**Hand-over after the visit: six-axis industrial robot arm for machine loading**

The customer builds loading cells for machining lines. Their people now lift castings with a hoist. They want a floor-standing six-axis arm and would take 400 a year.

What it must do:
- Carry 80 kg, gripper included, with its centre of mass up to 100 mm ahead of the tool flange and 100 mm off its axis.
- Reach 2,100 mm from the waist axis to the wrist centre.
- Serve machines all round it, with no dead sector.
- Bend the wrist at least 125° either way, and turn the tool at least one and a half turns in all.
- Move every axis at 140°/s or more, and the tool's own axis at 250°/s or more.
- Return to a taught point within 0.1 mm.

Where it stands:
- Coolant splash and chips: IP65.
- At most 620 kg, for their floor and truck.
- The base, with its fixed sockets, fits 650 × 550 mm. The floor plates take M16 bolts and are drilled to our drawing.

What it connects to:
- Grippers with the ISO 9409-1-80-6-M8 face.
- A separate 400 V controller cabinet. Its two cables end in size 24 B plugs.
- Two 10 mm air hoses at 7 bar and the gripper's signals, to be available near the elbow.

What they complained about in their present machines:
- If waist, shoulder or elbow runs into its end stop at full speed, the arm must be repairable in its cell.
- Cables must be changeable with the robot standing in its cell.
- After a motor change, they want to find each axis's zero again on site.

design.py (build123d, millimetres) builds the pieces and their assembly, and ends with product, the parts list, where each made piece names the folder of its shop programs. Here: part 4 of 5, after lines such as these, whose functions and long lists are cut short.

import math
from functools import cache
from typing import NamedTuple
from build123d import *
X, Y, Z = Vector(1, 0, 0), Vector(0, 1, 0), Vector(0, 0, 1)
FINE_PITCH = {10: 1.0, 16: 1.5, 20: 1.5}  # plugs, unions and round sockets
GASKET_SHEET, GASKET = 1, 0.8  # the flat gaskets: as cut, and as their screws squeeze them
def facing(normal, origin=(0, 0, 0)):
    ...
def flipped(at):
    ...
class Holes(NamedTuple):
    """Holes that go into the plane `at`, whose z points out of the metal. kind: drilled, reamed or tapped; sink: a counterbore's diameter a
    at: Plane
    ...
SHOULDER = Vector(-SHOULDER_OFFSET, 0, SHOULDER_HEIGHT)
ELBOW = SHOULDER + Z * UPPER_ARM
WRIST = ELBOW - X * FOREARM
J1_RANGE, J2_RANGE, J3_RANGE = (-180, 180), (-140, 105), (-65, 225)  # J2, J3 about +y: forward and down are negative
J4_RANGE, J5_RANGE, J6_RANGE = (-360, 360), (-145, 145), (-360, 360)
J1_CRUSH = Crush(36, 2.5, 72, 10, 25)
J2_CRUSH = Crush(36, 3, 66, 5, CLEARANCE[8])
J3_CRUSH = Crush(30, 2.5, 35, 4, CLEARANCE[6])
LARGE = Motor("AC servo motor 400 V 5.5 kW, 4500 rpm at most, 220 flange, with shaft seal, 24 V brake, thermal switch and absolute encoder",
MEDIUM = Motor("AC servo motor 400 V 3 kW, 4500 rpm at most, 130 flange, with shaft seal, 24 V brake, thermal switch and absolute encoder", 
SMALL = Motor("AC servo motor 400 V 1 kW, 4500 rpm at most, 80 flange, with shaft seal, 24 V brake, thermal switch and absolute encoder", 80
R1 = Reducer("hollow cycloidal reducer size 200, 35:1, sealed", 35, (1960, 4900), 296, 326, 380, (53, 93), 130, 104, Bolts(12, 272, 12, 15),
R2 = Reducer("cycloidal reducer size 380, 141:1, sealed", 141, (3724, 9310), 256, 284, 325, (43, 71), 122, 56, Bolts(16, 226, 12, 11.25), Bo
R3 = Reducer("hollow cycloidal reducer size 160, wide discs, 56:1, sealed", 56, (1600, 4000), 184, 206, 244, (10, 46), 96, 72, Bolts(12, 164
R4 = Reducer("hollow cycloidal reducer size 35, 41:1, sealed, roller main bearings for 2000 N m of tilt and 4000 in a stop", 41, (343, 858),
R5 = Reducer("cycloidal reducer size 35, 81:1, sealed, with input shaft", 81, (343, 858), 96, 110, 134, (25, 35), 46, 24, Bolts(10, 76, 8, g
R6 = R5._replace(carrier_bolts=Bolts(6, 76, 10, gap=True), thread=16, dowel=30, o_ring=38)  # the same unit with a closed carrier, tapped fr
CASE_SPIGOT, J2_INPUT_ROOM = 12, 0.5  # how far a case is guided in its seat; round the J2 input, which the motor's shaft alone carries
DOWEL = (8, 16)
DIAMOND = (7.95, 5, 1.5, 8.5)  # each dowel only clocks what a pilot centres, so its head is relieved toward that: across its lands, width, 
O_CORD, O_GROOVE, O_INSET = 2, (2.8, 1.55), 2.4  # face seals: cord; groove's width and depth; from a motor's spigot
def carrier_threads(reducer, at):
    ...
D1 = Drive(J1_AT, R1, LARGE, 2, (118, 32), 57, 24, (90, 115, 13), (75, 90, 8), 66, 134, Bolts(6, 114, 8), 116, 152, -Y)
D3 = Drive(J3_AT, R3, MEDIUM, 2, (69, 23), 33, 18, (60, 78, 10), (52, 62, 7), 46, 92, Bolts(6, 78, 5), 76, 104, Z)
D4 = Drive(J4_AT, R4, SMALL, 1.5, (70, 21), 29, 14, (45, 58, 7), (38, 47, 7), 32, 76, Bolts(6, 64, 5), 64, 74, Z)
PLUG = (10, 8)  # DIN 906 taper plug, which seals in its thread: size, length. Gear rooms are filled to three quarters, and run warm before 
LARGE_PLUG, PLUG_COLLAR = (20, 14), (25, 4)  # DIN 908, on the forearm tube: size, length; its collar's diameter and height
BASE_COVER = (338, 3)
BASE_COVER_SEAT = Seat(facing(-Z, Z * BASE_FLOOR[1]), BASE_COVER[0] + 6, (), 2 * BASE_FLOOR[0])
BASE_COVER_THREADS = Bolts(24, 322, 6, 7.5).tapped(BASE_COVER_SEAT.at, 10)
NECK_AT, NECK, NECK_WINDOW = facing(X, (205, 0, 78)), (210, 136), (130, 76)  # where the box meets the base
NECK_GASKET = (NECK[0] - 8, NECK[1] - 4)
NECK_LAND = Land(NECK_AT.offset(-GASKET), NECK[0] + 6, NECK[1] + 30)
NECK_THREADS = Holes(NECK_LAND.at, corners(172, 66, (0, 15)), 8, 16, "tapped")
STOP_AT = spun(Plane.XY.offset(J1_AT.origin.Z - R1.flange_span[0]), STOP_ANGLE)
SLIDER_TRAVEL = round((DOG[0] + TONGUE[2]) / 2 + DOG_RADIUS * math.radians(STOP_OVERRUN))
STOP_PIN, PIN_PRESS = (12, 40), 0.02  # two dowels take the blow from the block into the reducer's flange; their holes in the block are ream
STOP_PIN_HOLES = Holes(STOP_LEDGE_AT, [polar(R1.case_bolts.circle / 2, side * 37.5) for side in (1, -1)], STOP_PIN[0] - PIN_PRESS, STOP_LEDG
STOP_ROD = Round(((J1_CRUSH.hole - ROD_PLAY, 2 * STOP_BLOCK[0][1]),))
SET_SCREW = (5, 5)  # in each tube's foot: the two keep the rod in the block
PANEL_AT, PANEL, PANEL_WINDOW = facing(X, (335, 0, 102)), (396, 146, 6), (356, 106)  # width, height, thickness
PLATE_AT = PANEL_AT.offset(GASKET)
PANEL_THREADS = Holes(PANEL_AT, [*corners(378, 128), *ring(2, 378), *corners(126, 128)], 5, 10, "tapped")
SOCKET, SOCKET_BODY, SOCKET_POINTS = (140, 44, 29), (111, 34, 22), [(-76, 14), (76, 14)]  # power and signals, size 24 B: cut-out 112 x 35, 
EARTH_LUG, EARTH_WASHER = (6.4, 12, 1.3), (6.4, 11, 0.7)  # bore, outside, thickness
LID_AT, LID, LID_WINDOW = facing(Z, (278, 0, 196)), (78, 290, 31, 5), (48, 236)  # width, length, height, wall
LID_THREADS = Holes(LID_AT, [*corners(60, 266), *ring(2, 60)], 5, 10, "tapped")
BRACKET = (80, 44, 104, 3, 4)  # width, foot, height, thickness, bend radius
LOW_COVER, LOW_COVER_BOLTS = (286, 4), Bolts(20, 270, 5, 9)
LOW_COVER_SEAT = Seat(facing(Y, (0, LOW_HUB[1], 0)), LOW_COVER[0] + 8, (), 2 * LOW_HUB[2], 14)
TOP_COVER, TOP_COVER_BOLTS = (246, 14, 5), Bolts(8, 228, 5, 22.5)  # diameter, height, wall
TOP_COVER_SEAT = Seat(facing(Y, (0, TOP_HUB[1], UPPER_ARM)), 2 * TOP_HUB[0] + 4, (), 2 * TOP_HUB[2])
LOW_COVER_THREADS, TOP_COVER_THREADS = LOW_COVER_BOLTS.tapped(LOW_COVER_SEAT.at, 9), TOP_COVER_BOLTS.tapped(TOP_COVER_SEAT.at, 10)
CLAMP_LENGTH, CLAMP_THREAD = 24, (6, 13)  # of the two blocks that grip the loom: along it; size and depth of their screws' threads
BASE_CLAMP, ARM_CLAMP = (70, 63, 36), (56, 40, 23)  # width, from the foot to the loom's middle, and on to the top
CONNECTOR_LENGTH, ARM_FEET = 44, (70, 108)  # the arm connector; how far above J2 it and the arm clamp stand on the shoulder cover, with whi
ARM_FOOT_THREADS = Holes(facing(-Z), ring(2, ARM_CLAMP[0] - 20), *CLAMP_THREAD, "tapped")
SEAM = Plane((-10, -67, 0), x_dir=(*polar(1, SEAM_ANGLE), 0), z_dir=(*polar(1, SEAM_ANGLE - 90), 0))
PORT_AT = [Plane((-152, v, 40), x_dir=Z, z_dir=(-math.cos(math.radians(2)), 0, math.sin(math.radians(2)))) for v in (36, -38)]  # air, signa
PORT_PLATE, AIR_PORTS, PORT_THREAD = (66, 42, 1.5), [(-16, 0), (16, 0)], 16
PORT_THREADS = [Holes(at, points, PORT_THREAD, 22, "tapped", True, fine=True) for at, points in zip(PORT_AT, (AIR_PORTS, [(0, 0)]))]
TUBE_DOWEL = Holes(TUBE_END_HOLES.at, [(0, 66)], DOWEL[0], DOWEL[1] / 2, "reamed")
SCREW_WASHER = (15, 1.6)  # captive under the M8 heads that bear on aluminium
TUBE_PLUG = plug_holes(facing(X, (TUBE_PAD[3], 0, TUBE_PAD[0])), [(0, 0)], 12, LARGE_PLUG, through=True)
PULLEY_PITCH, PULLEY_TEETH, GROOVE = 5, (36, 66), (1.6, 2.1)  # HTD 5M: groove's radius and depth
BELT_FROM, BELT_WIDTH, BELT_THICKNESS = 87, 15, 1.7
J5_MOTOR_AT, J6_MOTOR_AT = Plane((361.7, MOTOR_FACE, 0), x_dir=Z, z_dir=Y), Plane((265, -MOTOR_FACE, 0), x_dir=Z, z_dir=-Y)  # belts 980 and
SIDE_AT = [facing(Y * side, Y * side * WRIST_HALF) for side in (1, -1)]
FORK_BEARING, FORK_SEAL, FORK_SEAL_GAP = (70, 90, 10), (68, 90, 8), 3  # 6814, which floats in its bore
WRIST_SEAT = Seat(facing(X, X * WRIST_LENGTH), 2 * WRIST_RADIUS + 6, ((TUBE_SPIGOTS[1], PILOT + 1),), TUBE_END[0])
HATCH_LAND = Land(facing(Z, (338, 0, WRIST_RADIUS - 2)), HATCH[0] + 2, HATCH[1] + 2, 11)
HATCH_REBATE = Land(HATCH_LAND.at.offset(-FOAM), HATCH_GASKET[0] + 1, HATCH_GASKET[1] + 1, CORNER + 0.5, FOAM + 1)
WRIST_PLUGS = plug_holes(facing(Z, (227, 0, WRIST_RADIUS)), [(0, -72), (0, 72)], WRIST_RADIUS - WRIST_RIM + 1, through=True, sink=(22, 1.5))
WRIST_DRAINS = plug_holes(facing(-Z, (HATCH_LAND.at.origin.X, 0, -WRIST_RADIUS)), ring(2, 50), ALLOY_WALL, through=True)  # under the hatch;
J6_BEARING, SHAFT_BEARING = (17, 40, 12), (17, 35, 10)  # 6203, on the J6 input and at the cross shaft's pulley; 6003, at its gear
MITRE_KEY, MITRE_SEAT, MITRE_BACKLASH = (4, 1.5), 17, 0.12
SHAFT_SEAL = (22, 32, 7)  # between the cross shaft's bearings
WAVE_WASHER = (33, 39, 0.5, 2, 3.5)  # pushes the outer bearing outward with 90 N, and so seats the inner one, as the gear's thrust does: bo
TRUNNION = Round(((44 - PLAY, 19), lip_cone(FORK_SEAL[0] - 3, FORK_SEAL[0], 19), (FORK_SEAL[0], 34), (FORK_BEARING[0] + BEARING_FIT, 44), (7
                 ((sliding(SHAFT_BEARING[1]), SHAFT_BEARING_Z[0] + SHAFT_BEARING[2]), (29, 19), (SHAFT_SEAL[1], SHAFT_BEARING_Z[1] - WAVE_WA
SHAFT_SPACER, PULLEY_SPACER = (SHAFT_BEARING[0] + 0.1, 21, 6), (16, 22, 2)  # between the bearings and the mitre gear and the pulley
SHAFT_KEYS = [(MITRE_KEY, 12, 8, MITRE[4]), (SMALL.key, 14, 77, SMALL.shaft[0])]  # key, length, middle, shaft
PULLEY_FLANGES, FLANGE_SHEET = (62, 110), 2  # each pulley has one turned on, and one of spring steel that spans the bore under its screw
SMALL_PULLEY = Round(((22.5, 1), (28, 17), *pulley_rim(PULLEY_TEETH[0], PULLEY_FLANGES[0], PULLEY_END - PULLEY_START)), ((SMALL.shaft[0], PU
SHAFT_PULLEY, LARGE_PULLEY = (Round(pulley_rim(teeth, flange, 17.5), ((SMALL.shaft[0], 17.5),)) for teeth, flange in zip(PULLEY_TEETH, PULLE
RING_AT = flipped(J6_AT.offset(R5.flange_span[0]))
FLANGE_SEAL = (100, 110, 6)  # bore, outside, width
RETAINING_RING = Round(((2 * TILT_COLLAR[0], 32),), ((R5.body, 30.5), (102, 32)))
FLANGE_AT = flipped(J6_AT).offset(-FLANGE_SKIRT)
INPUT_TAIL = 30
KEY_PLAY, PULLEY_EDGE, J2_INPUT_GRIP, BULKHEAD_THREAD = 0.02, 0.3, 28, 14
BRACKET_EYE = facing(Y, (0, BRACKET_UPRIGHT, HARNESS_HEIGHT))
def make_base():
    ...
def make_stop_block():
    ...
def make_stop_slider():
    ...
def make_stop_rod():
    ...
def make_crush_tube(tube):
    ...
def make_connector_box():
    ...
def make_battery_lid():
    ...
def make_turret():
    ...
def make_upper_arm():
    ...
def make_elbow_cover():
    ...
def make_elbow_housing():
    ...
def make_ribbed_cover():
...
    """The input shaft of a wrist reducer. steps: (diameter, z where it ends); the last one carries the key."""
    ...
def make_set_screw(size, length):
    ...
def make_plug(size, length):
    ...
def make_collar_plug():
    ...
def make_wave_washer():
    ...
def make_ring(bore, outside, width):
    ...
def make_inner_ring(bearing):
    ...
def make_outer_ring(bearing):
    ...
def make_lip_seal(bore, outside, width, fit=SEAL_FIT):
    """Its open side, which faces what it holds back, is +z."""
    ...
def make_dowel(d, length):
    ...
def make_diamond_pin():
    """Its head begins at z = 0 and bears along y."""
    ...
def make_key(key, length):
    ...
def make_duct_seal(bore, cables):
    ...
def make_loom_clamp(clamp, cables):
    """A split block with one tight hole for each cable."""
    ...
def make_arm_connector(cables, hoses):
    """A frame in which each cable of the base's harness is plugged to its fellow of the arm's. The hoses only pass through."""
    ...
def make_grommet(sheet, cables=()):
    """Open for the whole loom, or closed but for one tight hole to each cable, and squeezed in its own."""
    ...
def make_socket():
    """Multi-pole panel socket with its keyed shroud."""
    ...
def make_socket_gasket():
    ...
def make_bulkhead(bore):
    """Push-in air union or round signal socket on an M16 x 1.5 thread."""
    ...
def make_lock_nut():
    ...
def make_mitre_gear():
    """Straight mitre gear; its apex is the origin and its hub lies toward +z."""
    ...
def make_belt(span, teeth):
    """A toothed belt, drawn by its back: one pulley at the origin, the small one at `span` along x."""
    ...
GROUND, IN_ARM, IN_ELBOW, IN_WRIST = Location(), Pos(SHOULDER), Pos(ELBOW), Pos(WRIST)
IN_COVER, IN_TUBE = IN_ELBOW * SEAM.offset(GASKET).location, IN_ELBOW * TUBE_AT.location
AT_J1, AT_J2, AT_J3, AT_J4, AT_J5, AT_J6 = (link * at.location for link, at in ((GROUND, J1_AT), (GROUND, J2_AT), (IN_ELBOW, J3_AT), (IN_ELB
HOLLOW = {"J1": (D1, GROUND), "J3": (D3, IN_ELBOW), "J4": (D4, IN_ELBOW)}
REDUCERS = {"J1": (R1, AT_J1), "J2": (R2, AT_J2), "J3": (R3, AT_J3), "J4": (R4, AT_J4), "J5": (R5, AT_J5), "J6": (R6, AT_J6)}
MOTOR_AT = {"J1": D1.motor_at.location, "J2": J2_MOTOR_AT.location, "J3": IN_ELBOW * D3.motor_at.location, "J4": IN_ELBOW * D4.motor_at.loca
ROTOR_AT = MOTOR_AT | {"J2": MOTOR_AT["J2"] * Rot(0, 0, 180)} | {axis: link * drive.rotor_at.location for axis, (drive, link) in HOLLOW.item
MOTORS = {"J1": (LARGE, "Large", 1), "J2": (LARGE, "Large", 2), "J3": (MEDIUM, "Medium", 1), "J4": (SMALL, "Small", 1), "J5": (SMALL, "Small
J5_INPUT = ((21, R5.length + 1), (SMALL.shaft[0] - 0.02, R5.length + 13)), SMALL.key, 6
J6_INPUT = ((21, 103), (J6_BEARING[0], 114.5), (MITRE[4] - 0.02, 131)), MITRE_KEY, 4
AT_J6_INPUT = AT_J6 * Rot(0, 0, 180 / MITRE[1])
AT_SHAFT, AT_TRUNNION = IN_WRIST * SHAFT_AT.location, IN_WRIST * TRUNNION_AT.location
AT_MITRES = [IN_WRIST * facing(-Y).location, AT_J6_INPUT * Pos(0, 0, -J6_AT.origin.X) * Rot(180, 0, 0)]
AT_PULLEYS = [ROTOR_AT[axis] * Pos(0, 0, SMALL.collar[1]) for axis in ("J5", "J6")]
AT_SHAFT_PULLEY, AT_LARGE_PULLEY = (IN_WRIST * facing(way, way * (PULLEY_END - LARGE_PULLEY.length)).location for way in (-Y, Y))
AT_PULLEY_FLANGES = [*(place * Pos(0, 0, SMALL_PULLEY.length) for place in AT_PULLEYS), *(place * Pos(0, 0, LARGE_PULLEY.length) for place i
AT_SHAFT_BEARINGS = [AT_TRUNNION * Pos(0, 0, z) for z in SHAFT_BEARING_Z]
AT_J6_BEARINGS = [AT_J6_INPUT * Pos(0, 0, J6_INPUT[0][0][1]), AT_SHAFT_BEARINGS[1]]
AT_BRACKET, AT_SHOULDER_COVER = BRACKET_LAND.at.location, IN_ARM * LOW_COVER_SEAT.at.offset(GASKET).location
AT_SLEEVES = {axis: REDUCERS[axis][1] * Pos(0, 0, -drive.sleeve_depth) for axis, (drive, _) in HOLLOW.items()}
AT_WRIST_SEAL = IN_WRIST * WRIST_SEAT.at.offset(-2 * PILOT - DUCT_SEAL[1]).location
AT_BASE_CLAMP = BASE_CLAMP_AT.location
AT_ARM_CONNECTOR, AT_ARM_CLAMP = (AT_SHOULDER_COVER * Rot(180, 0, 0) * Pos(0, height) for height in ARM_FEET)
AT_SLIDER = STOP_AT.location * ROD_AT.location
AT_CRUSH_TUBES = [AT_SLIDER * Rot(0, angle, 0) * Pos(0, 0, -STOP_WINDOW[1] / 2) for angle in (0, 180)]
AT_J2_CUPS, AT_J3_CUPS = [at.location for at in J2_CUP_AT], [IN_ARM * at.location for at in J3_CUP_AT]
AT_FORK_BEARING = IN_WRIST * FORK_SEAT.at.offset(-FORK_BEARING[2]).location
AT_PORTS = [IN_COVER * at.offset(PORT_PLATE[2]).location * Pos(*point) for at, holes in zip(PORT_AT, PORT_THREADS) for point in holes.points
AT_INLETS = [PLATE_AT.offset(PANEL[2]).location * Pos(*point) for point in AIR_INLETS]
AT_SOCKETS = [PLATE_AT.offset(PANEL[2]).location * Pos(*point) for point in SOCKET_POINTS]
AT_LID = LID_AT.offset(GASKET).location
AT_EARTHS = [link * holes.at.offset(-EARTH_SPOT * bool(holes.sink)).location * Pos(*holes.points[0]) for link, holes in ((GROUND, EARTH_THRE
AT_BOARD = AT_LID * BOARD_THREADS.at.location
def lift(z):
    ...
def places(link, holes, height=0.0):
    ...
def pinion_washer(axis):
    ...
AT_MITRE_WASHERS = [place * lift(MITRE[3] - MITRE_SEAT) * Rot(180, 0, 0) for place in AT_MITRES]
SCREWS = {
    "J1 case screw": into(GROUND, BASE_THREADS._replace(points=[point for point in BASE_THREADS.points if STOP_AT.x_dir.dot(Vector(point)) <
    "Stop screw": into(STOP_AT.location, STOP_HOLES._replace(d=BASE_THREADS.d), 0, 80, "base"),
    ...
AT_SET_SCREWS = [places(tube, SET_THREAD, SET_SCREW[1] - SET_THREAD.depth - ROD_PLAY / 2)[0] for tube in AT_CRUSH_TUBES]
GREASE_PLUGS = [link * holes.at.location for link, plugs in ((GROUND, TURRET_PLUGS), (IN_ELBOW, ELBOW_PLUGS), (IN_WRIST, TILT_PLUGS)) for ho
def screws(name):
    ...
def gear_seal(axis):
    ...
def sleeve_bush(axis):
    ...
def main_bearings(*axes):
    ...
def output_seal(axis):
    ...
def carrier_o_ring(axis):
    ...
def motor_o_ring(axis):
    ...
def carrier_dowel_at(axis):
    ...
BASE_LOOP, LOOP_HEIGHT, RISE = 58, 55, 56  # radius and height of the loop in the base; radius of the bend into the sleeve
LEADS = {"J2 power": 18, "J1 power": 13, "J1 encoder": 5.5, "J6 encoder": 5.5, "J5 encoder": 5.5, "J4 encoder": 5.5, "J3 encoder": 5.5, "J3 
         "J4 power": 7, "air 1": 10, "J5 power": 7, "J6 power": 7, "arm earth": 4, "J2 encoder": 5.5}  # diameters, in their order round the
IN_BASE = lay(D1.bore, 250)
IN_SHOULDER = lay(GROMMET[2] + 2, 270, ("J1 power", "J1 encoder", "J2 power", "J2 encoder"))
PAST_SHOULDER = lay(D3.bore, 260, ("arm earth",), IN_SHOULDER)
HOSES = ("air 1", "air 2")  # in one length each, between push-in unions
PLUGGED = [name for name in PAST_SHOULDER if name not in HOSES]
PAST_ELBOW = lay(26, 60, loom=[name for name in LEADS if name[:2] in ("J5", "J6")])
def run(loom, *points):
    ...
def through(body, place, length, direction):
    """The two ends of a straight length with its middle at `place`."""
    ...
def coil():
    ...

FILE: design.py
TRUNK = run(IN_BASE, *through("base", (AT_BASE_CLAMP * lift(BASE_CLAMP[1])).position, CLAMP_LENGTH, -X), ("base", (52, BASE_LOOP, 68), (-0.7, 0.7, -0.1)),
            ("base", (-RISE, 2 * BASE_LOOP, LOOP_HEIGHT), -X), ("base", (-RISE - BASE_LOOP, BASE_LOOP, LOOP_HEIGHT), -Y), ("base", (-RISE, 0, LOOP_HEIGHT), X),
            ("base", (0, 0, LOOP_HEIGHT + RISE), Z), ("turret", AT_SLEEVES["J1"].position, Z))
TO_ARM = run(IN_SHOULDER, ("turret", (-5, 12, 406), (-0.2, 0.1, 1)), ("turret", (-4, 70, 458), Y), ("turret", AT_BRACKET.position + BRACKET_EYE.origin, Y), ("turret", (-8, 262, 422), (-0.3, 1, 0.3)), ("turret", (-70, 330, 500), (-0.6, 0.25, 0.8)),
             ("turret", SHOULDER + (0, 330, -62), (-0.1, 0, 1)), ("upper arm", SHOULDER + Y * 266, -Y), ("upper arm", SHOULDER + Y * 241, -Y))
TO_CONNECTOR = run(PAST_SHOULDER, *through("upper arm", (AT_ARM_CONNECTOR * lift(ARM_CLAMP[1])).position, CONNECTOR_LENGTH, Z))
TO_ELBOW = [*TO_ARM, *TO_CONNECTOR, *run(PAST_SHOULDER, ("upper arm", (AT_ARM_CLAMP * lift(ARM_CLAMP[1])).position, Z), ("upper arm", SHOULDER + (0, 198, 200), Z), ("upper arm", ELBOW + (0, 232, -150), Z),
                                         ("upper arm", ELBOW + (0, 254, -47), Z), ("upper arm", ELBOW + Y * 207, -Y), ("elbow", AT_SLEEVES["J3"].position, -Y))]
TO_WRIST = run(PAST_ELBOW, ("elbow", ELBOW - X * 46, -X), ("elbow", AT_SLEEVES["J4"].position, -X), ("elbow", ELBOW - X * 250, -X), *coil(), ("forearm", WRIST + X * 550, -X), ("forearm", AT_WRIST_SEAL.position, -X))


def laid(name, way):
    """One cable's points along the loom's way: it keeps its place in the bundle through every bend."""
    frame, heading, points = (-Z, -Y), -X, []
    for body, point, direction, loom in way:
        direction = Vector(direction).normalized()
        turn_axis = heading.cross(direction)
        if turn_axis.length > 1e-6:
            frame = [side.rotate(Axis((0, 0, 0), turn_axis), heading.get_angle(direction)) for side in frame]
        if name in loom:
            points.append((body, Vector(point) + frame[0] * loom[name][0] + frame[1] * loom[name][1], direction))
        heading = direction
    return points


def passing(place, names):
    """Diameter and place of each cable where the loom's way crosses the xy plane of a seal or clamp."""
    crossings = [min((Plane(place).to_local_coords(point) for _, point, _ in laid(name, TRUNK + TO_ELBOW + TO_WRIST)), key=lambda point: point.length) for name in names]
    return [(LEADS[name], (point.X, point.Y)) for name, point in zip(names, crossings)]


def duct_seal(place, bore, names):
    return place * make_duct_seal(bore, passing(place, names))


def loom_clamp(place, clamp, names):
    return place * make_loom_clamp(clamp, passing(place * Rot(90, 0, 0), names))


def plug_point(body, place):
    """The end of a cable that goes into a socket whose z points out."""
    return body, place.position, -Plane(place).z_dir


def lead(name, start, way, end, finish="black rubber"):
    """The cable from the base to a lead's end, or the two that meet in the arm connector."""
    points, cut = [("base", start, -X), *laid(name, way), *end], len(TRUNK + TO_ARM) + 2
    return [{"d": LEADS[name], "finish": finish, "through": [[body, [round(v, 1) for v in Vector(point)], [round(v, 3) for v in Vector(direction)]] for body, point, direction in length]}
            for length in ((points[:cut], points[cut:]) if name in PLUGGED else (points,))]


def socket_pin(n, outward, up=0):
    """A place on the back of the power (0) or the signal socket."""
    return (AT_SOCKETS[n] * Pos(outward * (2 * n - 1), up, GASKET - SOCKET_BODY[2])).position


def earth_wire(up, *points):
    """From the power socket's earth pole."""
    return {"d": LEADS["arm earth"], "finish": EARTH_GREEN, "through": [["base", list(point), list(direction)] for point, direction in ((socket_pin(0, 52, up), -X), *points)]}


def motor_cables(axis, body, way, power, encoder):
    """The power lead (with the brake's pair) and the encoder lead of one motor, from their sockets in the base."""
    starts = [socket_pin(n, (int(axis[1]) - 3.5) * 16, 6 * (-1) ** int(axis[1])) for n in (0, 1)]
    ends = [plug_point(body, MOTOR_AT[axis] * plug.location) for plug in motor_plugs(MOTORS[axis][0])]
    origin = {"elbow": ELBOW, "forearm": WRIST}.get(body, Vector())
    return [cable for kind, start, branch, end in zip(("power", "encoder"), starts, (power, encoder), ends) for cable in lead(f"{axis} {kind}", start, way, [*((body, origin + point, direction) for point, direction in branch), end])]


def port_end(k):
    """The back of a union or the socket on the ribbed cover."""
    return "elbow", (AT_PORTS[k] * lift(-BULKHEAD_THREAD)).position, Plane(AT_PORTS[k]).z_dir


def air_line(k, *branch):
    return lead(f"air {k + 1}", (AT_INLETS[k] * lift(-BULKHEAD_THREAD)).position, TRUNK + TO_ELBOW, [*(("elbow", ELBOW + point, way) for point, way in branch), port_end(k)], "#3b6fd0 plastic")


def named(piece, *numbers):
    return [f"{piece}-{n}" for n in numbers or (1,)]


def every(*sets):
    return [f"{name}-{k + 1}" for name in sets for k in range(len(SCREWS[name].places))]


def screws_of(body):
    return every(*(name for name, s in SCREWS.items() if s.body == body))


def motor_case(axis):
    _, size, n = MOTORS[axis]
    return [f"{size} motor {part}-{n}" for part in ("stator", "brake", "encoder")]


def rotor(axis):
    _, size, n = MOTORS[axis]
    return f"{size} motor rotor-{n}"


def reducer_part(axis, part):
    return f"{axis} reducer {part}-1" if axis < "J5" or part == "input" or (axis, part) == ("J6", "carrier") else f"Wrist reducer {part}-{int(axis[1]) - 4}"


def reducer_case(axis):
    """The case with the main bearings and the seal that sit in it."""
    if axis < "J5":
        return [reducer_part(axis, "case"), *named(f"{axis} main bearing", 1, 2), f"{axis} output seal-1"]
    n = int(axis[1]) - 4
    return [reducer_part(axis, "case"), *named("Wrist main bearing", 2 * n - 1, 2 * n), f"Wrist output seal-{n}"]


def reducer_unit(axis):
    return [*reducer_case(axis), reducer_part(axis, "carrier"), reducer_part(axis, "input")]


def gear_bearing(axis):
    return [f"{axis} gear bearing {ring}-1" for ring in ("inner ring", "outer ring")]


def put(copies, way=None, travel=0):
    step = {"put": [copies] if isinstance(copies, str) else list(copies)}
    return step | ({"from": [round(v, 4) for v in Vector(way)], "travel": travel} if travel else {})


def screw_in(name, *numbers):
    s = SCREWS[name]
    return put(named(name, *numbers) if numbers else every(name), Plane(s.places[numbers[0] - 1 if numbers else 0]).z_dir, s.length + 4)


def tube_screws(side):
    """Brought in from one side of the tube; the driver then lies along it."""
    s = SCREWS["Tube screw"]
    return {"put": [copy for copy, place in zip(every("Tube screw"), s.places) if side * place.position.Y > 0], "path": [[-s.length - 4, 0, 0], [0, 140 * side, 0]]}


def onto(copy, place, travel):
    return put(copy, Plane(place).z_dir, travel)


def group(name, steps, way, travel):
    return [{"group": name, "steps": steps}, put(f"@{name}", way, travel)]


def centre_gear_steps(axis):
    """The bearing is warmed, and goes on after the screws that it covers."""
    way = -Plane(REDUCERS[axis][1]).z_dir
    steps = [put(f"{axis} centre gear-1"), put(f"{axis} gear seal-1", -way, 20)]
    return [*group(f"{axis} gear", steps, way, 30), screw_in(f"{axis} gear screw"), put(gear_bearing(axis), way, 30)]


def sleeve_steps(axis, seal, travel):
    way = Plane(REDUCERS[axis][1]).z_dir
    return group(f"{axis} sleeve", [put(f"{axis} cable sleeve-1"), put(f"{axis} sleeve bush-1", way, 20), put(seal, -way, 20)], way, travel)


def cup_steps(axis, seats):
    return [step for n, seat in enumerate(seats, 1) for step in (onto(f"{axis} crush cup-{n}", seat, 15), onto(f"{axis} cup screw-{n}", seat, 90))]


def carrier_steps(axis):
    """The dowel and the O-ring, set in the carrier's face before the housing comes."""
    way = -Plane(REDUCERS[axis][1]).z_dir
    return [put([f"Dowel-{axis[1]}", f"{axis} carrier O-ring-1"], way, 20)]


def geared_motor_steps(axis, o_ring, travel):
    way = Plane(MOTOR_AT[axis]).z_dir
    steps = [put([*motor_case(axis), rotor(axis)]), put(o_ring, way, 90), put(f"{axis} pinion-1", way, 90), put(f"{axis} pinion washer-1", way, 25), screw_in(f"{axis} pinion screw")]
    return [*group(f"{axis} motor", steps, -way, travel), screw_in(f"{axis} motor screw")]


def belt_motor_steps(axis, n):
    way = Plane(MOTOR_AT[axis]).z_dir
    steps = [put([*motor_case(axis), rotor(axis)]), put(f"Motor plate-{n}", way, 45), screw_in(f"{axis} motor screw"), put(f"Small pulley-{n}", way, 40)]
    return group(f"{axis} motor", steps, way, 180)


def hinge(name, on, moves, place, limits=None):
    axis = Vector(*(abs(v) for v in Plane(place).z_dir))
    return {"name": name, "type": "hinge", "on": on, "moves": moves, "at": [round(v, 3) for v in place.position], "axis": [round(v) for v in axis]} | ({"range": list(limits)} if limits else {})


def threads(holes, male=False):
    ends = [[[round(v, 3) for v in holes.at.from_local_coords((*point, -depth))] for depth in (0, holes.depth)] for point in holes.points]
    return [{"male": male, "d": holes.d, "pitch": holes.pitch, "from": a, "to": b} for a, b in ends]


def stud(size, length, fine=False):
    return threads(Holes(Plane.XY, [(0, 0)], size, length, fine=fine), True)


def input_ratio(axis):
    """Turns of a reducer's input, on the link that bears it, for one turn of the joint."""
    ratio = REDUCERS[axis][0].ratio
    return {"J1": ratio - 1, "J2": 1 - ratio, "J3": ratio - 1, "J4": 1 - ratio}.get(axis, ratio)


def drive_entry(axis, speed):
    """Rated and peak are the lesser of the reducer's rating and what the motor gives through its gearing."""
    teeth = HOLLOW[axis][0].teeth if axis in HOLLOW else PULLEY_TEETH[::-1] if axis == "J5" else (1, 1)
    gain = abs(input_ratio(axis)) * teeth[0] / teeth[1] * (0.8 if axis < "J5" else 0.76)  # efficiency, less behind a belt
    rated, peak = (math.floor(min(limit, torque * gain)) for limit, torque in zip(REDUCERS[axis][0].torque, MOTORS[axis][0].torque))
    return {"joint": axis, "by": [motor_case(axis)[0], rotor(axis)], "rated": rated, "peak": peak, "speed": speed, "brake": True} | ({"with": "J5"} if axis == "J6" else {})


def made(name, material, finish):
    return {name: {"folder": name.lower().replace(" ", "_"), "material": material, "finish": finish}}


def bought(name, finish="steel", material="steel", **more):
    return {"bought": name, "finish": finish, "material": material, **more}


def motor_pieces(size, motor):
    shares = {"stator": 0.56, "rotor": 0.24, "brake": 0.16, "encoder": 0.04}
    return {f"{size} motor {part}": bought(motor.name, "steel" if part == "rotor" else IVORY, grams=round(share * motor.grams), **({"threads": threads(end_thread(motor.end_screw, motor.shaft[1]))} if part == "rotor" else {})) for part, share in shares.items()}


def reducer_pieces(name, reducer, paint, inputs, **tapped):
    case = 0.22 if reducer in (R3, R5, R6) else 0.34  # shares of the unit's mass
    parts = {"reducer case": (case, paint), "reducer carrier": (0.918 - case, "steel"), "main bearing": (0.018, "chrome"), "output seal": (0.002, "#2b4fa8 rubber")}
    pieces = {f"{name} {part}": bought(reducer.name, finish, grams=round(share * reducer.grams)) for part, (share, finish) in parts.items()}
    pieces |= {f"{axis} reducer input": bought(reducer.name, grams=round(0.044 * reducer.grams), **({"threads": threads(holes)} if holes else {})) for axis, holes in inputs.items()}
    for part, holes in tapped.items():
        pieces[f"{name} reducer {part}"]["threads"] = threads(holes)
    return pieces


def screw_piece(s):
    if s.head == "washer":
        return bought(f"cap screw M{s.size} x {s.length} with captive washer, ISO 10644", BLACK_STEEL, threads=stud(s.size, s.length - SCREW_WASHER[1]))
    return {"bought": f"{'ISO7380' if s.head == 'button' else 'ISO4762'} M{s.size}x{s.length}", "finish": BLACK_STEEL}


def shaft_seal(seal, finish="black rubber", material="rubber NBR"):
    return bought("shaft seal {} x {} x {}".format(*seal), finish, material)


def duct_seal_piece(bore, names):
    return bought(f"slit multi-cable duct seal for a {bore} bore, {len(names)} cables", "black rubber", "rubber EPDM")


def foot_piece(name, leads):
    return bought(f"{name}, {len(leads)} leads, with two M6 inserts", "black plastic", "PA6", threads=threads(ARM_FOOT_THREADS))


def bearing_pieces(name, number):
    return {f"{name} {ring}": bought(number, "chrome") for ring in ("inner ring", "outer ring")}


def o_ring(radius):
    return {"bought": f"ORING {2 * radius - O_CORD:g}x{O_CORD}", "finish": "black rubber", "material": "rubber NBR"}


IVORY, LILAC, BLACK_STEEL, EARTH_GREEN = "#f3f2e6 paint", "#d2d2f2 paint", "blackened steel", "#b8c820 plastic"
IRON, GEAR_STEEL, SHAFT_STEEL, PLATE_STEEL = "ductile iron", "case-hardening steel 16MnCr5", "steel C45", "mild steel S235"
SPRING_STEEL, HARD_SHAFT = "spring steel", "hardened shaft steel"
ALLOY, BAR_ALLOY, SHEET_ALLOY = "aluminium A356", "aluminium 6061-T6", "aluminium 5052-H32"  # the foundry treats the A356 castings to T6

if __name__ == "__main__":
    wrist_case, wrist_bore = make_reducer_case(R5), J6_INPUT[0][0][0] + 0.1
    side_cover, side_gasket, motor_plate, pulley_flange = make_side_cover(), make_side_gasket(), make_motor_plate(), make_pulley_flange(PULLEY_FLANGES[0])
    mitre_washer = make_mitre_washer()
    assembly = Compound(children=[
        # base
        GROUND * make_base(),  # Base-1
        BASE_COVER_SEAT.at.location * make_round_gasket(BASE_COVER[0], BASE_COVER_SEAT, BASE_COVER_THREADS),  # Base gasket-1
        BASE_COVER_SEAT.at.offset(GASKET).location * make_base_cover(),  # Base cover-1
        loom_clamp(AT_BASE_CLAMP, BASE_CLAMP, IN_BASE),  # Base clamp-1
        NECK_LAND.at.location * make_gasket(NECK_GASKET, NECK_WINDOW, NECK_THREADS),  # Neck gasket-1
        GROUND * make_connector_box(),  # Connector box-1
        PANEL_AT.location * make_gasket(PANEL, PANEL_WINDOW, PANEL_THREADS),  # Plate gasket-1
        PLATE_AT.location * make_connector_plate(),  # Connector plate-1
        *[place * make_socket_gasket() for place in AT_SOCKETS],  # Socket gasket
        *[place * lift(GASKET) * make_socket() for place in AT_SOCKETS],  # Socket
        *[place * make_ring(*EARTH_LUG) for place in AT_EARTHS],  # Earth lug
        *[place * lift(EARTH_LUG[2]) * make_ring(*EARTH_WASHER) for place in AT_EARTHS],  # Earth washer
        *[place * make_bulkhead(10) for place in AT_INLETS + AT_PORTS[:2]],  # Air union
        *[place * lift(-PANEL[2] - 5) * make_lock_nut() for place in AT_INLETS],  # Lock nut
        LID_AT.location * make_gasket(LID, LID_WINDOW, LID_THREADS),  # Lid gasket-1
        AT_LID * make_battery_lid(),  # Battery lid-1
        AT_BOARD * make_battery_board(),  # Battery board-1
        *screws("Base cover screw"),  # Base cover screw
        *screws("Base clamp screw"),  # Base clamp screw
        *screws("Box screw"),  # Box screw
        *screws("Connector plate screw"),  # Connector plate screw
        *screws("Socket screw"),  # Socket screw
        *screws("Earth screw"),  # Earth screw
        *screws("Lid screw"),  # Lid screw
        *screws("Board screw"),  # Board screw
        # J1
        AT_J1 * make_reducer_case(R1),  # J1 reducer case-1
        AT_J1 * make_reducer_carrier(R1, D1.hollow + 6.1),  # J1 reducer carrier-1
        AT_J1 * make_hollow_input(D1),  # J1 reducer input-1
        *main_bearings("J1"),  # J1 main bearing
        output_seal("J1"),  # J1 output seal-1
        carrier_o_ring("J1"),  # J1 carrier O-ring-1
        D1.wheel_at.location * make_centre_gear(D1),  # J1 centre gear-1
        D1.bearing_at.location * make_inner_ring(D1.bearing),  # J1 gear bearing inner ring-1
        D1.bearing_at.location * make_outer_ring(D1.bearing),  # J1 gear bearing outer ring-1
        gear_seal("J1"),  # J1 gear seal-1
        AT_SLEEVES["J1"] * make_cable_sleeve(D1),  # J1 cable sleeve-1
        sleeve_bush("J1"),  # J1 sleeve bush-1
        duct_seal(AT_SLEEVES["J1"], D1.bore, IN_BASE),  # Sleeve seal-1
        ROTOR_AT["J1"] * lift(LARGE.collar[1]) * make_pinion(D1),  # J1 pinion-1
        pinion_washer("J1"),  # J1 pinion washer-1
        STOP_AT.location * make_stop_block(),  # Stop block-1
        AT_SLIDER * lift(-STOP_ROD.length / 2) * make_stop_rod(),  # Stop rod-1
        AT_SLIDER * make_stop_slider(),  # Stop slider-1
        *[place * make_crush_tube(J1_CRUSH) for place in AT_CRUSH_TUBES],  # J1 crush tube
        *[place * make_set_screw(*SET_SCREW) for place in AT_SET_SCREWS],  # Set screw
        *[place * make_dowel(*STOP_PIN) for place in places(STOP_AT.location, STOP_PIN_HOLES, -STOP_PIN[1])],  # Stop pin
        *screws("Stop screw"),  # Stop screw
        *screws("J1 case screw"),  # J1 case screw
        *screws("J1 carrier screw"),  # J1 carrier screw
        *screws("J1 gear screw"),  # J1 gear screw
        *screws("J1 motor screw"),  # J1 motor screw
        *screws("J1 pinion screw"),  # J1 pinion screw
        # turret and J2
        GROUND * make_turret(),  # Turret-1
        *[MOTOR_AT[axis] * make_motor_stator(LARGE) for axis in ("J1", "J2")],  # Large motor stator
        *[ROTOR_AT[axis] * make_motor_rotor(LARGE) for axis in ("J1", "J2")],  # Large motor rotor
        *[MOTOR_AT[axis] * make_motor_brake(LARGE) for axis in ("J1", "J2")],  # Large motor brake
        *[MOTOR_AT[axis] * make_motor_encoder(LARGE) for axis in ("J1", "J2")],  # Large motor encoder
        *[motor_o_ring(axis) for axis in ("J1", "J2")],  # Large motor O-ring
        AT_BRACKET * make_harness_bracket(),  # Harness bracket-1
        AT_BRACKET * BRACKET_EYE.location * make_grommet(BRACKET[3]),  # Grommet-1
        *[place * make_crush_tube(J2_CRUSH) for place in AT_J2_CUPS],  # J2 crush cup
        AT_J2 * make_reducer_case(R2),  # J2 reducer case-1
        AT_J2 * make_reducer_carrier(R2, INPUT_TAIL + 2 * J2_INPUT_ROOM),  # J2 reducer carrier-1
        AT_J2 * make_j2_input(),  # J2 reducer input-1
        *main_bearings("J2"),  # J2 main bearing
        output_seal("J2"),  # J2 output seal-1
        carrier_o_ring("J2"),  # J2 carrier O-ring-1
        *screws("Bracket screw"),  # Bracket screw
        *screws("J2 cup screw"),  # J2 cup screw
        *screws("J2 carrier screw"),  # J2 carrier screw
        *screws("J2 motor screw"),  # J2 motor screw
        *screws("J2 input screw"),  # J2 input screw
        *screws("J2 case screw"),  # J2 case screw

        # upper arm and J3
        IN_ARM * make_upper_arm(),  # Upper arm-1
        IN_ARM * LOW_COVER_SEAT.at.location * make_round_gasket(LOW_COVER[0], LOW_COVER_SEAT, LOW_COVER_THREADS),  # Shoulder gasket-1
        AT_SHOULDER_COVER * make_shoulder_cover(),  # Shoulder cover-1
        AT_SHOULDER_COVER * make_grommet(LOW_COVER[1], passing(AT_SHOULDER_COVER, IN_SHOULDER)),  # Sealing grommet-1
        AT_ARM_CONNECTOR * make_arm_connector(*(passing(AT_ARM_CONNECTOR * Rot(90, 0, 0), names) for names in (PLUGGED, HOSES))),  # Arm connector-1
        loom_clamp(AT_ARM_CLAMP, ARM_CLAMP, PAST_SHOULDER),  # Arm clamp-1
        *[place * make_crush_tube(J3_CRUSH) for place in AT_J3_CUPS],  # J3 crush cup
        IN_ARM * TOP_COVER_SEAT.at.location * make_round_gasket(TOP_COVER[0], TOP_COVER_SEAT, TOP_COVER_THREADS),  # Elbow gasket-1
        IN_ARM * TOP_COVER_SEAT.at.offset(GASKET).location * make_elbow_cover(),  # Elbow cover-1
        AT_J3 * make_reducer_case(R3),  # J3 reducer case-1
        AT_J3 * make_reducer_carrier(R3, D3.hollow + 6.1),  # J3 reducer carrier-1
        AT_J3 * make_hollow_input(D3),  # J3 reducer input-1
        *main_bearings("J3"),  # J3 main bearing
        output_seal("J3"),  # J3 output seal-1
        carrier_o_ring("J3"),  # J3 carrier O-ring-1
        IN_ELBOW * D3.wheel_at.location * make_centre_gear(D3),  # J3 centre gear-1
        IN_ELBOW * D3.bearing_at.location * make_inner_ring(D3.bearing),  # J3 gear bearing inner ring-1
        IN_ELBOW * D3.bearing_at.location * make_outer_ring(D3.bearing),  # J3 gear bearing outer ring-1
        gear_seal("J3"),  # J3 gear seal-1
        AT_SLEEVES["J3"] * make_cable_sleeve(D3),  # J3 cable sleeve-1
        sleeve_bush("J3"),  # J3 sleeve bush-1
        duct_seal(AT_SLEEVES["J3"], D3.bore, PAST_SHOULDER),  # J3 sleeve seal-1
        ROTOR_AT["J3"] * lift(MEDIUM.collar[1]) * make_pinion(D3),  # J3 pinion-1
        pinion_washer("J3"),  # J3 pinion washer-1
        MOTOR_AT["J3"] * make_motor_stator(MEDIUM),  # Medium motor stator-1
        ROTOR_AT["J3"] * make_motor_rotor(MEDIUM),  # Medium motor rotor-1
        MOTOR_AT["J3"] * make_motor_brake(MEDIUM),  # Medium motor brake-1
        MOTOR_AT["J3"] * make_motor_encoder(MEDIUM),  # Medium motor encoder-1
        motor_o_ring("J3"),  # Medium motor O-ring-1
        *screws("Shoulder cover screw"),  # Shoulder cover screw
        *screws("Elbow cover screw"),  # Elbow cover screw
        *screws("Arm clamp screw"),  # Arm clamp screw
        *screws("Arm earth screw"),  # Arm earth screw
        *screws("J3 cup screw"),  # J3 cup screw
        *screws("J3 case screw"),  # J3 case screw
        *screws("J3 carrier screw"),  # J3 carrier screw
        *screws("J3 gear screw"),  # J3 gear screw
        *screws("J3 motor screw"),  # J3 motor screw
        *screws("J3 pinion screw"),  # J3 pinion screw
        # elbow and J4
        IN_ELBOW * make_elbow_housing(),  # Elbow housing-1
        IN_ELBOW * SEAM.location * make_seam_gasket(),  # Seam gasket-1
        IN_COVER * make_ribbed_cover(),  # Ribbed cover-1
        IN_COVER * PORT_AT[0].location * make_port_plate(AIR_PORTS),  # Air port plate-1
        IN_COVER * PORT_AT[1].location * make_port_plate(PORT_THREADS[1].points),  # Signal port plate-1
        AT_PORTS[2] * make_bulkhead(13),  # Tool socket-1
        AT_J4 * make_reducer_case(R4),  # J4 reducer case-1
        AT_J4 * make_reducer_carrier(R4, D4.hollow + 6.1),  # J4 reducer carrier-1
        AT_J4 * make_hollow_input(D4),  # J4 reducer input-1
        *main_bearings("J4"),  # J4 main bearing
        output_seal("J4"),  # J4 output seal-1
        carrier_o_ring("J4"),  # J4 carrier O-ring-1
        IN_ELBOW * D4.wheel_at.location * make_centre_gear(D4),  # J4 centre gear-1
        IN_ELBOW * D4.bearing_at.location * make_inner_ring(D4.bearing),  # J4 gear bearing inner ring-1
        IN_ELBOW * D4.bearing_at.location * make_outer_ring(D4.bearing),  # J4 gear bearing outer ring-1
        gear_seal("J4"),  # J4 gear seal-1
        AT_SLEEVES["J4"] * make_cable_sleeve(D4),  # J4 cable sleeve-1
        sleeve_bush("J4"),  # J4 sleeve bush-1
        duct_seal(AT_SLEEVES["J4"], D4.bore, PAST_ELBOW),  # J4 sleeve seal-1
        ROTOR_AT["J4"] * lift(SMALL.collar[1]) * make_pinion(D4),  # J4 pinion-1
        pinion_washer("J4"),  # J4 pinion washer-1
        *[MOTOR_AT[axis] * make_motor_stator(SMALL) for axis in ("J4", "J5", "J6")],  # Small motor stator
        *[ROTOR_AT[axis] * make_motor_rotor(SMALL) for axis in ("J4", "J5", "J6")],  # Small motor rotor
        *[MOTOR_AT[axis] * make_motor_brake(SMALL) for axis in ("J4", "J5", "J6")],  # Small motor brake
        *[MOTOR_AT[axis] * make_motor_encoder(SMALL) for axis in ("J4", "J5", "J6")],  # Small motor encoder
        motor_o_ring("J4"),  # Small motor O-ring-1
        *screws("J4 carrier screw"),  # J4 carrier screw
        *screws("J4 gear screw"),  # J4 gear screw
        *screws("J4 motor screw"),  # J4 motor screw
        *screws("J4 pinion screw"),  # J4 pinion screw
        *screws("Ribbed cover screw"),  # Ribbed cover screw
        # forearm
        IN_TUBE * make_forearm_tube(),  # Forearm tube-1
        *[place * make_collar_plug() for place in places(IN_TUBE, TUBE_PLUG)],  # Tube plug
        *[place * make_plug(*PLUG) for place in (*places(IN_WRIST, WRIST_PLUGS, -WRIST_PLUGS.sink[1]), *places(IN_WRIST, WRIST_DRAINS))],  # Test plug
        IN_WRIST * make_wrist_housing(),  # Wrist housing-1
        duct_seal(AT_WRIST_SEAL, WRIST_SEAT.opening, PAST_ELBOW),  # Wrist duct seal-1
        *[IN_WRIST * at.location * side_gasket for at in SIDE_AT],  # Side gasket
        *[IN_WRIST * at.offset(GASKET).location * side_cover for at in SIDE_AT],  # Side cover
        IN_WRIST * HATCH_REBATE.at.location * make_hatch_gasket(),  # Hatch gasket-1
        IN_WRIST * HATCH_LAND.at.location * make_hatch(),  # Hatch-1
        *[MOTOR_AT[axis] * motor_plate for axis in ("J5", "J6")],  # Motor plate
        *[place * make_pulley(SMALL_PULLEY, PULLEY_TEETH[0]) for place in AT_PULLEYS],  # Small pulley
        AT_SHAFT_PULLEY * make_pulley(SHAFT_PULLEY, PULLEY_TEETH[0]),  # Shaft pulley-1
        AT_LARGE_PULLEY * make_pulley(LARGE_PULLEY, PULLEY_TEETH[1]),  # Large pulley-1
        *[place * pulley_flange for place in AT_PULLEY_FLANGES[:3]],  # Pulley flange
        AT_PULLEY_FLANGES[3] * make_pulley_flange(PULLEY_FLANGES[1]),  # Large pulley flange-1
        IN_WRIST * facing(Y, Y * BELT_FROM).location * make_belt(J5_MOTOR_AT.origin.X, PULLEY_TEETH[1]),  # J5 belt-1
        IN_WRIST * facing(-Y, -Y * BELT_FROM).location * make_belt(J6_MOTOR_AT.origin.X, PULLEY_TEETH[0]),  # J6 belt-1
        *screws("Tube screw"),  # Tube screw
        *screws("Wrist screw"),  # Wrist screw
        *screws("J5 motor screw"),  # J5 motor screw
        *screws("J6 motor screw"),  # J6 motor screw
        *screws("J5 plate screw"),  # J5 plate screw
        *screws("J6 plate screw"),  # J6 plate screw
        *screws("Pulley screw"),  # Pulley screw
        *screws("Far cover screw"),  # Far cover screw
        *screws("Near cover screw"),  # Near cover screw
        *screws("Hatch screw"),  # Hatch screw
        # J5 and J6
        *[at * wrist_case for at in (AT_J5, AT_J6)],  # Wrist reducer case
        AT_J5 * make_reducer_carrier(R5, wrist_bore),  # Wrist reducer carrier-1
        AT_J6 * make_reducer_carrier(R6, wrist_bore),  # J6 reducer carrier-1
        AT_J5 * make_wrist_input(*J5_INPUT),  # J5 reducer input-1
        AT_J6_INPUT * make_wrist_input(*J6_INPUT),  # J6 reducer input-1
        *main_bearings("J5", "J6"),  # Wrist main bearing
        *[output_seal(axis) for axis in ("J5", "J6")],  # Wrist output seal
        carrier_o_ring("J5"),  # J5 carrier O-ring-1
        carrier_o_ring("J6"),  # J6 carrier O-ring-1
        IN_WRIST * make_tilt_housing(),  # Tilt housing-1
        AT_TRUNNION * make_trunnion(),  # Trunnion-1
        AT_FORK_BEARING * make_inner_ring(FORK_BEARING),  # Fork bearing inner ring-1
        AT_FORK_BEARING * make_outer_ring(FORK_BEARING),  # Fork bearing outer ring-1
        AT_FORK_BEARING * lift(-FORK_SEAL_GAP) * Rot(180, 0, 0) * make_lip_seal(*FORK_SEAL),  # Fork seal-1
        AT_SHAFT * make_cross_shaft(),  # Cross shaft-1
        AT_SHAFT_BEARINGS[0] * make_inner_ring(SHAFT_BEARING),  # Shaft bearing inner ring-1
        AT_SHAFT_BEARINGS[0] * make_outer_ring(SHAFT_BEARING),  # Shaft bearing outer ring-1
        AT_SHAFT_BEARINGS[1] * lift(-WAVE_WASHER[3]) * make_wave_washer(),  # Wave washer-1
        AT_TRUNNION * lift(TRUNNION.inside[1][1] + SHAFT_SEAL[2]) * Rot(180, 0, 0) * make_lip_seal(*SHAFT_SEAL),  # Cross shaft seal-1
        AT_SHAFT_BEARINGS[0] * lift(-SHAFT_SPACER[2]) * make_ring(*SHAFT_SPACER),  # Shaft spacer-1
        AT_SHAFT_PULLEY * lift(-PULLEY_SPACER[2]) * make_ring(*PULLEY_SPACER),  # Pulley spacer-1
        AT_SHAFT * shaft_key_at(MITRE_KEY, *SHAFT_KEYS[0][2:]).location * make_key(*SHAFT_KEYS[0][:2]),  # Mitre key-1
        AT_SHAFT * shaft_key_at(SMALL.key, *SHAFT_KEYS[1][2:]).location * make_key(*SHAFT_KEYS[1][:2]),  # Pulley key-1
        *[place * make_mitre_gear() for place in AT_MITRES],  # Mitre gear
        *[place * mitre_washer for place in AT_MITRE_WASHERS],  # Mitre washer
        *[place * make_inner_ring(J6_BEARING) for place in AT_J6_BEARINGS],  # J6 bearing inner ring
        *[place * make_outer_ring(J6_BEARING) for place in AT_J6_BEARINGS],  # J6 bearing outer ring
        IN_WRIST * RING_AT.location * make_retaining_ring(),  # Retaining ring-1
        IN_WRIST * flipped(RING_AT.offset(RETAINING_RING.inside[0][1])).location * make_lip_seal(*FLANGE_SEAL),  # Flange seal-1
        IN_WRIST * FLANGE_AT.location * make_tool_flange(),  # Tool flange-1
        *screws("J5 case screw"),  # J5 case screw
        *screws("J5 carrier screw"),  # J5 carrier screw
        *screws("Trunnion screw"),  # Trunnion screw
        *screws("Mitre screw"),  # Mitre screw
        *screws("Ring screw"),  # Ring screw
        *screws("Flange screw"),  # Flange screw
        # small parts of several joints
        *[place * make_diamond_pin() for place in (*(carrier_dowel_at(axis) for axis in REDUCERS), places(IN_TUBE, TUBE_DOWEL, DOWEL[1] / 2)[0] * Rot(180, 0, 90))],  # Dowel
        *[place * make_plug(*PLUG) for place in GREASE_PLUGS],  # Grease plug
    ])

    product = {
        "name": "Six-axis industrial robot arm, 2100 mm reach, 80 kg",
        "yearly": 400,
        "stands": False,
        "mounted": ["Base-1"],
        "pieces": {
            **made("Base", IRON, IVORY), **made("Turret", IRON, IVORY), **made("Upper arm", IRON, IVORY),
            **made("Connector box", ALLOY, LILAC), **made("Battery lid", ALLOY, LILAC), **made("Elbow cover", ALLOY, IVORY), **made("Elbow housing", ALLOY, IVORY), **made("Ribbed cover", ALLOY, IVORY),
            **made("Forearm tube", ALLOY, IVORY), **made("Wrist housing", ALLOY, IVORY), **made("Side cover", ALLOY, IVORY), **made("Tilt housing", ALLOY, IVORY),
            **{name: piece for axis in HOLLOW for part, material in (("centre gear", GEAR_STEEL), ("pinion", GEAR_STEEL), ("pinion washer", SHAFT_STEEL), ("cable sleeve", SHAFT_STEEL)) for name, piece in made(f"{axis} {part}", material, "steel").items()},
            **made("Small pulley", BAR_ALLOY, "aluminium"), **made("Shaft pulley", BAR_ALLOY, "aluminium"), **made("Large pulley", BAR_ALLOY, "aluminium"),
            **made("Stop block", SHAFT_STEEL, BLACK_STEEL), **made("Stop slider", SHAFT_STEEL, BLACK_STEEL), **made("Stop rod", HARD_SHAFT, "chrome"), **made("Large pulley flange", SPRING_STEEL, BLACK_STEEL),
            **made("J1 crush tube", PLATE_STEEL, "zinc steel"), **made("J2 crush cup", PLATE_STEEL, "zinc steel"), **made("J3 crush cup", PLATE_STEEL, "zinc steel"), **made("Hatch gasket", "foam", "black rubber"),
            **made("Trunnion", SHAFT_STEEL, "steel"), **made("Cross shaft", SHAFT_STEEL, "steel"), **made("Retaining ring", SHAFT_STEEL, IVORY), **made("Tool flange", SHAFT_STEEL, "#9a9aa6 nickel"),
            **made("Connector plate", PLATE_STEEL, LILAC), **made("Shoulder cover", SHEET_ALLOY, IVORY), **made("Harness bracket", PLATE_STEEL, IVORY), **made("Hatch", SHEET_ALLOY, IVORY),
            **made("Motor plate", PLATE_STEEL, "zinc steel"), **made("Pulley flange", SPRING_STEEL, BLACK_STEEL), **made("Mitre washer", PLATE_STEEL, "zinc steel"), **made("Air port plate", SHEET_ALLOY, "black paint"), **made("Signal port plate", SHEET_ALLOY, "black paint"),
            **{name: piece for place in ("Base", "Neck", "Plate", "Lid", "Shoulder", "Elbow", "Seam", "Side") for name, piece in made(f"{place} gasket", "rubber NBR", "black rubber").items()},
            **made("Base cover", PLATE_STEEL, "zinc steel"), **made("Battery board", "FR4", "green plastic"),
            **motor_pieces("Large", LARGE), **motor_pieces("Medium", MEDIUM), **motor_pieces("Small", SMALL),
            **reducer_pieces("J1", R1, LILAC, {"J1": input_threads(D1)}), **reducer_pieces("J2", R2, IVORY, {"J2": None}), **reducer_pieces("J3", R3, IVORY, {"J3": input_threads(D3)}),
            **reducer_pieces("J4", R4, IVORY, {"J4": input_threads(D4)}, case=case_holes(R4)),
            **reducer_pieces("Wrist", R5, IVORY, {axis: end_thread(size, steps[-1][1]) for axis, (steps, _, size) in (("J5", J5_INPUT), ("J6", J6_INPUT))}),
            "J6 reducer carrier": reducer_pieces("J6", R6, IVORY, {}, carrier=carrier_threads(R6, facing(-Z)))["J6 reducer carrier"],
            **bearing_pieces("J1 gear bearing", "ball bearing 6818-2RS, 90 x 115 x 13"), **bearing_pieces("J3 gear bearing", "ball bearing 6812-2RS, 60 x 78 x 10"), **bearing_pieces("J4 gear bearing", "ball bearing 6809-2RS, 45 x 58 x 7"),
            **bearing_pieces("Fork bearing", "ball bearing 6814-2RS, 70 x 90 x 10"), **bearing_pieces("Shaft bearing", "ball bearing 6003-2RS, 17 x 35 x 10"), **bearing_pieces("J6 bearing", "ball bearing 6203-2RS, 17 x 40 x 12"),
            **{f"{axis} carrier O-ring": o_ring((reducer.o_ring + O_CORD) / 2) for axis, (reducer, _) in REDUCERS.items()},
            **{f"{size} motor O-ring": o_ring(motor.spigot / 2 + O_INSET) for motor, size, _ in MOTORS.values()},
            **{name: screw_piece(s) for name, s in SCREWS.items()},
            "Fork seal": shaft_seal(FORK_SEAL, "#2b4fa8 rubber"), "Flange seal": shaft_seal(FLANGE_SEAL), "Cross shaft seal": shaft_seal(SHAFT_SEAL), **{f"{axis} gear seal": shaft_seal(drive.seal) for axis, (drive, _) in HOLLOW.items()},
            "Stop pin": bought("hardened dowel pin ISO 8734 {} x {}".format(*STOP_PIN)),
            "Set screw": {"bought": "ISO4026 M{}x{}".format(*SET_SCREW), "finish": BLACK_STEEL},
            "Wave washer": bought("wave spring washer for ball bearings, {} x {} x {}, {} high when fitted and {} when free".format(*WAVE_WASHER), BLACK_STEEL, SPRING_STEEL, flexible=True),
            "J5 belt": bought("high-power toothed belt 980-5M-15", "black rubber", "rubber CR"), "J6 belt": bought("high-power toothed belt 710-5M-15", "black rubber", "rubber CR"),
            "Mitre gear": bought("hardened mitre gear, module 1.5, 24 teeth, bore 12 with keyway"), "Shaft spacer": bought("spacer ring 17 x 21 x 6"), "Pulley spacer": bought("support ring DIN 988 {} x {} x {}".format(*PULLEY_SPACER)),
            "Mitre key": bought("parallel key DIN 6885 A 4 x 4 x 12"), "Pulley key": bought("parallel key DIN 6885 A 5 x 5 x 14"), "Dowel": bought("hardened and ground dowel pin {} p6 x {}, with a diamond head of {}".format(*DOWEL, DIAMOND[0])),
            "Grommet": bought("grommet for a 56 hole", "black rubber", "rubber EPDM"),
            "Sealing grommet": bought(f"slit multi-cable grommet for a 56 hole, {len(IN_SHOULDER)} cables", "black rubber", "rubber EPDM"),
            "Sleeve seal": duct_seal_piece(D1.bore, IN_BASE), "J3 sleeve seal": duct_seal_piece(D3.bore, PAST_SHOULDER), "J4 sleeve seal": duct_seal_piece(D4.bore, PAST_ELBOW), "Wrist duct seal": duct_seal_piece(WRIST_SEAT.opening, PAST_ELBOW),
            "Base clamp": bought(f"split multi-cable clamp block, {len(IN_BASE)} leads", "black plastic", "PA6"), "Arm clamp": foot_piece("split multi-cable clamp block", PAST_SHOULDER),
            "Arm connector": foot_piece("modular in-line connector, keyed, 690 V 40 A", PLUGGED),
            **{f"{axis} sleeve bush": bought(f"cable edge bush for a {drive.bore} bore", "black plastic", "PA6") for axis, (drive, _) in HOLLOW.items()},
            **{f"{use} plug": bought(f"taper plug DIN 906 M{PLUG[0]} x {FINE_PITCH[PLUG[0]]:g}", BLACK_STEEL, threads=stud(*PLUG, True)) for use in ("Grease", "Test")},
            "Tube plug": bought(f"screw plug DIN 908 M{LARGE_PLUG[0]} x {FINE_PITCH[LARGE_PLUG[0]]:g}, with its sealing ring", "zinc steel", threads=stud(*LARGE_PLUG, True)),
            "Socket": bought("modular panel socket size 24 B, keyed, 690 V, with modules of 70, 40 and 16 A a pole", "black paint", "aluminium", grams=380), "Socket gasket": bought("flange gasket size 24 B", "black rubber", "rubber NBR"),
            "Earth lug": bought("ring terminal M6 for 10 mm2", "tin", "copper"), "Earth washer": bought("serrated lock washer DIN 6798 A 6.4", "zinc steel"),
            "Air union": bought("push-in bulkhead union for 10 mm hose, M16 x 1.5, with its O-ring", "nickel", "brass", threads=stud(PORT_THREAD, BULKHEAD_THREAD, True)),
            "Tool socket": bought("round panel socket M16 x 1.5, 24 poles, 24 V, with its O-ring", "nickel", "brass", threads=stud(PORT_THREAD, BULKHEAD_THREAD, True)),
            "Lock nut": bought("lock nut M16 x 1.5", "nickel", "brass", threads=threads(Holes(Plane.XY.offset(5), [(0, 0)], PORT_THREAD, 5, fine=True))),
        },
        "bodies": {
            "base": ["Base-1"],
            "slider": ["Stop slider-1"],
            "turret": ["Turret-1", reducer_part("J1", "carrier"), reducer_part("J2", "carrier"), *motor_case("J1"), *motor_case("J2"), *named("Large motor O-ring", 1, 2), "J1 carrier O-ring-1", "J2 carrier O-ring-1", gear_bearing("J1")[1], "J1 cable sleeve-1",
                       "J1 sleeve bush-1", "Sleeve seal-1", "Harness bracket-1", "Grommet-1", *named("Dowel", 1, 2), *named("J2 crush cup", 1, 2), *named("Grease plug", 1, 2, 3, 4), *screws_of("turret")],
            "upper arm": ["Upper arm-1", *reducer_case("J2"), *reducer_case("J3"), "Shoulder gasket-1", "Shoulder cover-1", "Elbow gasket-1", "Elbow cover-1", "Sealing grommet-1", "Arm connector-1", "Arm clamp-1", *named("J3 crush cup", 1, 2), "Earth lug-3", "Earth washer-3", *screws_of("upper arm")],
            "elbow": ["Elbow housing-1", reducer_part("J3", "carrier"), reducer_part("J4", "carrier"), *motor_case("J3"), *motor_case("J4"), "Medium motor O-ring-1", "Small motor O-ring-1", "J3 carrier O-ring-1", "J4 carrier O-ring-1", gear_bearing("J3")[1], gear_bearing("J4")[1],
                      *(f"{axis} {part}-1" for axis in ("J3", "J4") for part in ("cable sleeve", "sleeve bush", "sleeve seal")), "Seam gasket-1", "Ribbed cover-1", "Air port plate-1", "Signal port plate-1", *named("Air union", 3, 4), "Tool socket-1", *named("Dowel", 3, 4), *named("Grease plug", 5, 6, 7, 8), *screws_of("elbow")],
            "forearm": ["Forearm tube-1", "Wrist housing-1", *reducer_case("J4"), *reducer_case("J5"), *motor_case("J5"), *motor_case("J6"), *named("Motor plate", 1, 2), *named("Side gasket", 1, 2), *named("Side cover", 1, 2), "Hatch gasket-1", "Hatch-1",
                        "J5 belt-1", "J6 belt-1", "Fork bearing outer ring-1", "Fork seal-1", "Wrist duct seal-1", "Tube plug-1", "Dowel-7", *named("Test plug", 1, 2, 3, 4), *screws_of("forearm")],
            "tilt": ["Tilt housing-1", reducer_part("J5", "carrier"), *reducer_case("J6"), "J5 carrier O-ring-1", "Trunnion-1", "Fork bearing inner ring-1", "Shaft bearing outer ring-1", "Wave washer-1", "Cross shaft seal-1", *named("J6 bearing outer ring", 1, 2), "Retaining ring-1", "Flange seal-1", "Dowel-5", *named("Grease plug", 9, 10), *screws_of("tilt")],
            "flange": ["Tool flange-1", reducer_part("J6", "carrier"), "J6 carrier O-ring-1", "Dowel-6", *screws_of("flange")],
            **{f"{axis} gear": [f"{axis} centre gear-1", reducer_part(axis, "input"), gear_bearing(axis)[0], f"{axis} gear seal-1", *screws_of(f"{axis} gear")] for axis in HOLLOW},
            **{f"{axis} rotor": [rotor(axis), f"{axis} pinion-1", f"{axis} pinion washer-1", *screws_of(f"{axis} rotor")] for axis in HOLLOW},
            "J2 rotor": [rotor("J2"), reducer_part("J2", "input"), *screws_of("J2 rotor")],
            "J5 rotor": [rotor("J5"), "Small pulley-1", "Pulley flange-1", "Pulley screw-1"],
            "J6 rotor": [rotor("J6"), "Small pulley-2", "Pulley flange-2", "Pulley screw-2"],
            "J5 input": [reducer_part("J5", "input"), "Large pulley-1", "Large pulley flange-1", "Pulley screw-4"],
            "cross shaft": ["Cross shaft-1", "Shaft pulley-1", "Pulley flange-3", "Pulley screw-3", "Pulley key-1", "Mitre key-1", "Mitre gear-1", "Mitre washer-1", "Mitre screw-1", "Shaft bearing inner ring-1", "J6 bearing inner ring-2", "Shaft spacer-1", "Pulley spacer-1"],
            "J6 input": [reducer_part("J6", "input"), "Mitre gear-2", "Mitre washer-2", "Mitre screw-2", "J6 bearing inner ring-1"],
        },
        # The cable sleeves go in with retaining compound. Bolted joints without an O-ring or gasket (reducer cases, centre gears, tube, wrist, trunnion, ring, clamp screws) are closed with flange sealant
        # The outer rings of the gear bearings, the fork bearing and the J6 input's bearing slide in their seats, because each of these shafts is already located by its reducer. Those of the cross shaft slide under their wave washer.
        "joins": [
            *([f"{axis} cable sleeve-1", housing, "press"] for axis, housing in (("J1", "Turret-1"), ("J3", "Elbow housing-1"), ("J4", "Elbow housing-1"))),
            *([part, f"{axis} centre gear-1", "press"] for axis in HOLLOW for part in (gear_bearing(axis)[0], f"{axis} gear seal-1")),
            *([part, f"{axis} cable sleeve-1", "press"] for axis, seal in zip(HOLLOW, ("Sleeve", "J3 sleeve", "J4 sleeve")) for part in (f"{axis} sleeve bush-1", f"{seal} seal-1")),
            *([f"Dowel-{n + 1}", host, "press"] for n, host in enumerate((*(reducer_part(axis, "carrier") for axis in REDUCERS), "Forearm tube-1"))),
            *([pin, "Stop block-1", "press"] for pin in named("Stop pin", 1, 2)), *([ring, "Cross shaft-1", "press"] for ring in ("Shaft bearing inner ring-1", "J6 bearing inner ring-2")),
            *([part, "Trunnion-1", "press"] for part in ("Cross shaft seal-1", "Fork bearing inner ring-1")),
            ["Sealing grommet-1", "Shoulder cover-1", "press"], ["Wrist duct seal-1", "Wrist housing-1", "press"], ["Fork seal-1", "Wrist housing-1", "press"], ["Flange seal-1", "Retaining ring-1", "press"],
        ],

        "joints": [
            hinge("J1", "base", "turret", AT_J1, J1_RANGE), hinge("J2", "turret", "upper arm", AT_J2, J2_RANGE), hinge("J3", "upper arm", "elbow", AT_J3, J3_RANGE),
            hinge("J4", "elbow", "forearm", AT_J4, J4_RANGE), hinge("J5", "forearm", "tilt", AT_J5, J5_RANGE), hinge("J6", "tilt", "flange", AT_J6, J6_RANGE),
            *(hinge(f"{axis} gear", on, f"{axis} gear", REDUCERS[axis][1]) for axis, on in (("J1", "turret"), ("J3", "elbow"), ("J4", "elbow"))),
            *(hinge(f"{axis} rotor", on, f"{axis} rotor", MOTOR_AT[axis]) for axis, on in zip(MOTORS, ("turret", "turret", "elbow", "elbow", "forearm", "forearm"))),
            hinge("J5 input", "forearm", "J5 input", AT_J5), hinge("J6 input", "tilt", "J6 input", AT_J6), hinge("cross shaft", "tilt", "cross shaft", AT_SHAFT),
            {"name": "slider", "type": "slide", "on": "base", "moves": "slider", "at": [round(v, 3) for v in AT_SLIDER.position], "axis": [round(v, 6) for v in Plane(AT_SLIDER).z_dir], "range": [-SLIDER_TRAVEL, SLIDER_TRAVEL]},
        ],
        "stops": [{"joint": "slider", "at": side * SLIDER_TRAVEL, "between": ["Stop slider-1", tube]} for side, tube in zip((-1, 1), named("J1 crush tube", 1, 2))],
        "followers": [{"joint": "slider", "between": ["Stop slider-1", "Turret-1"], "pushed": True}],
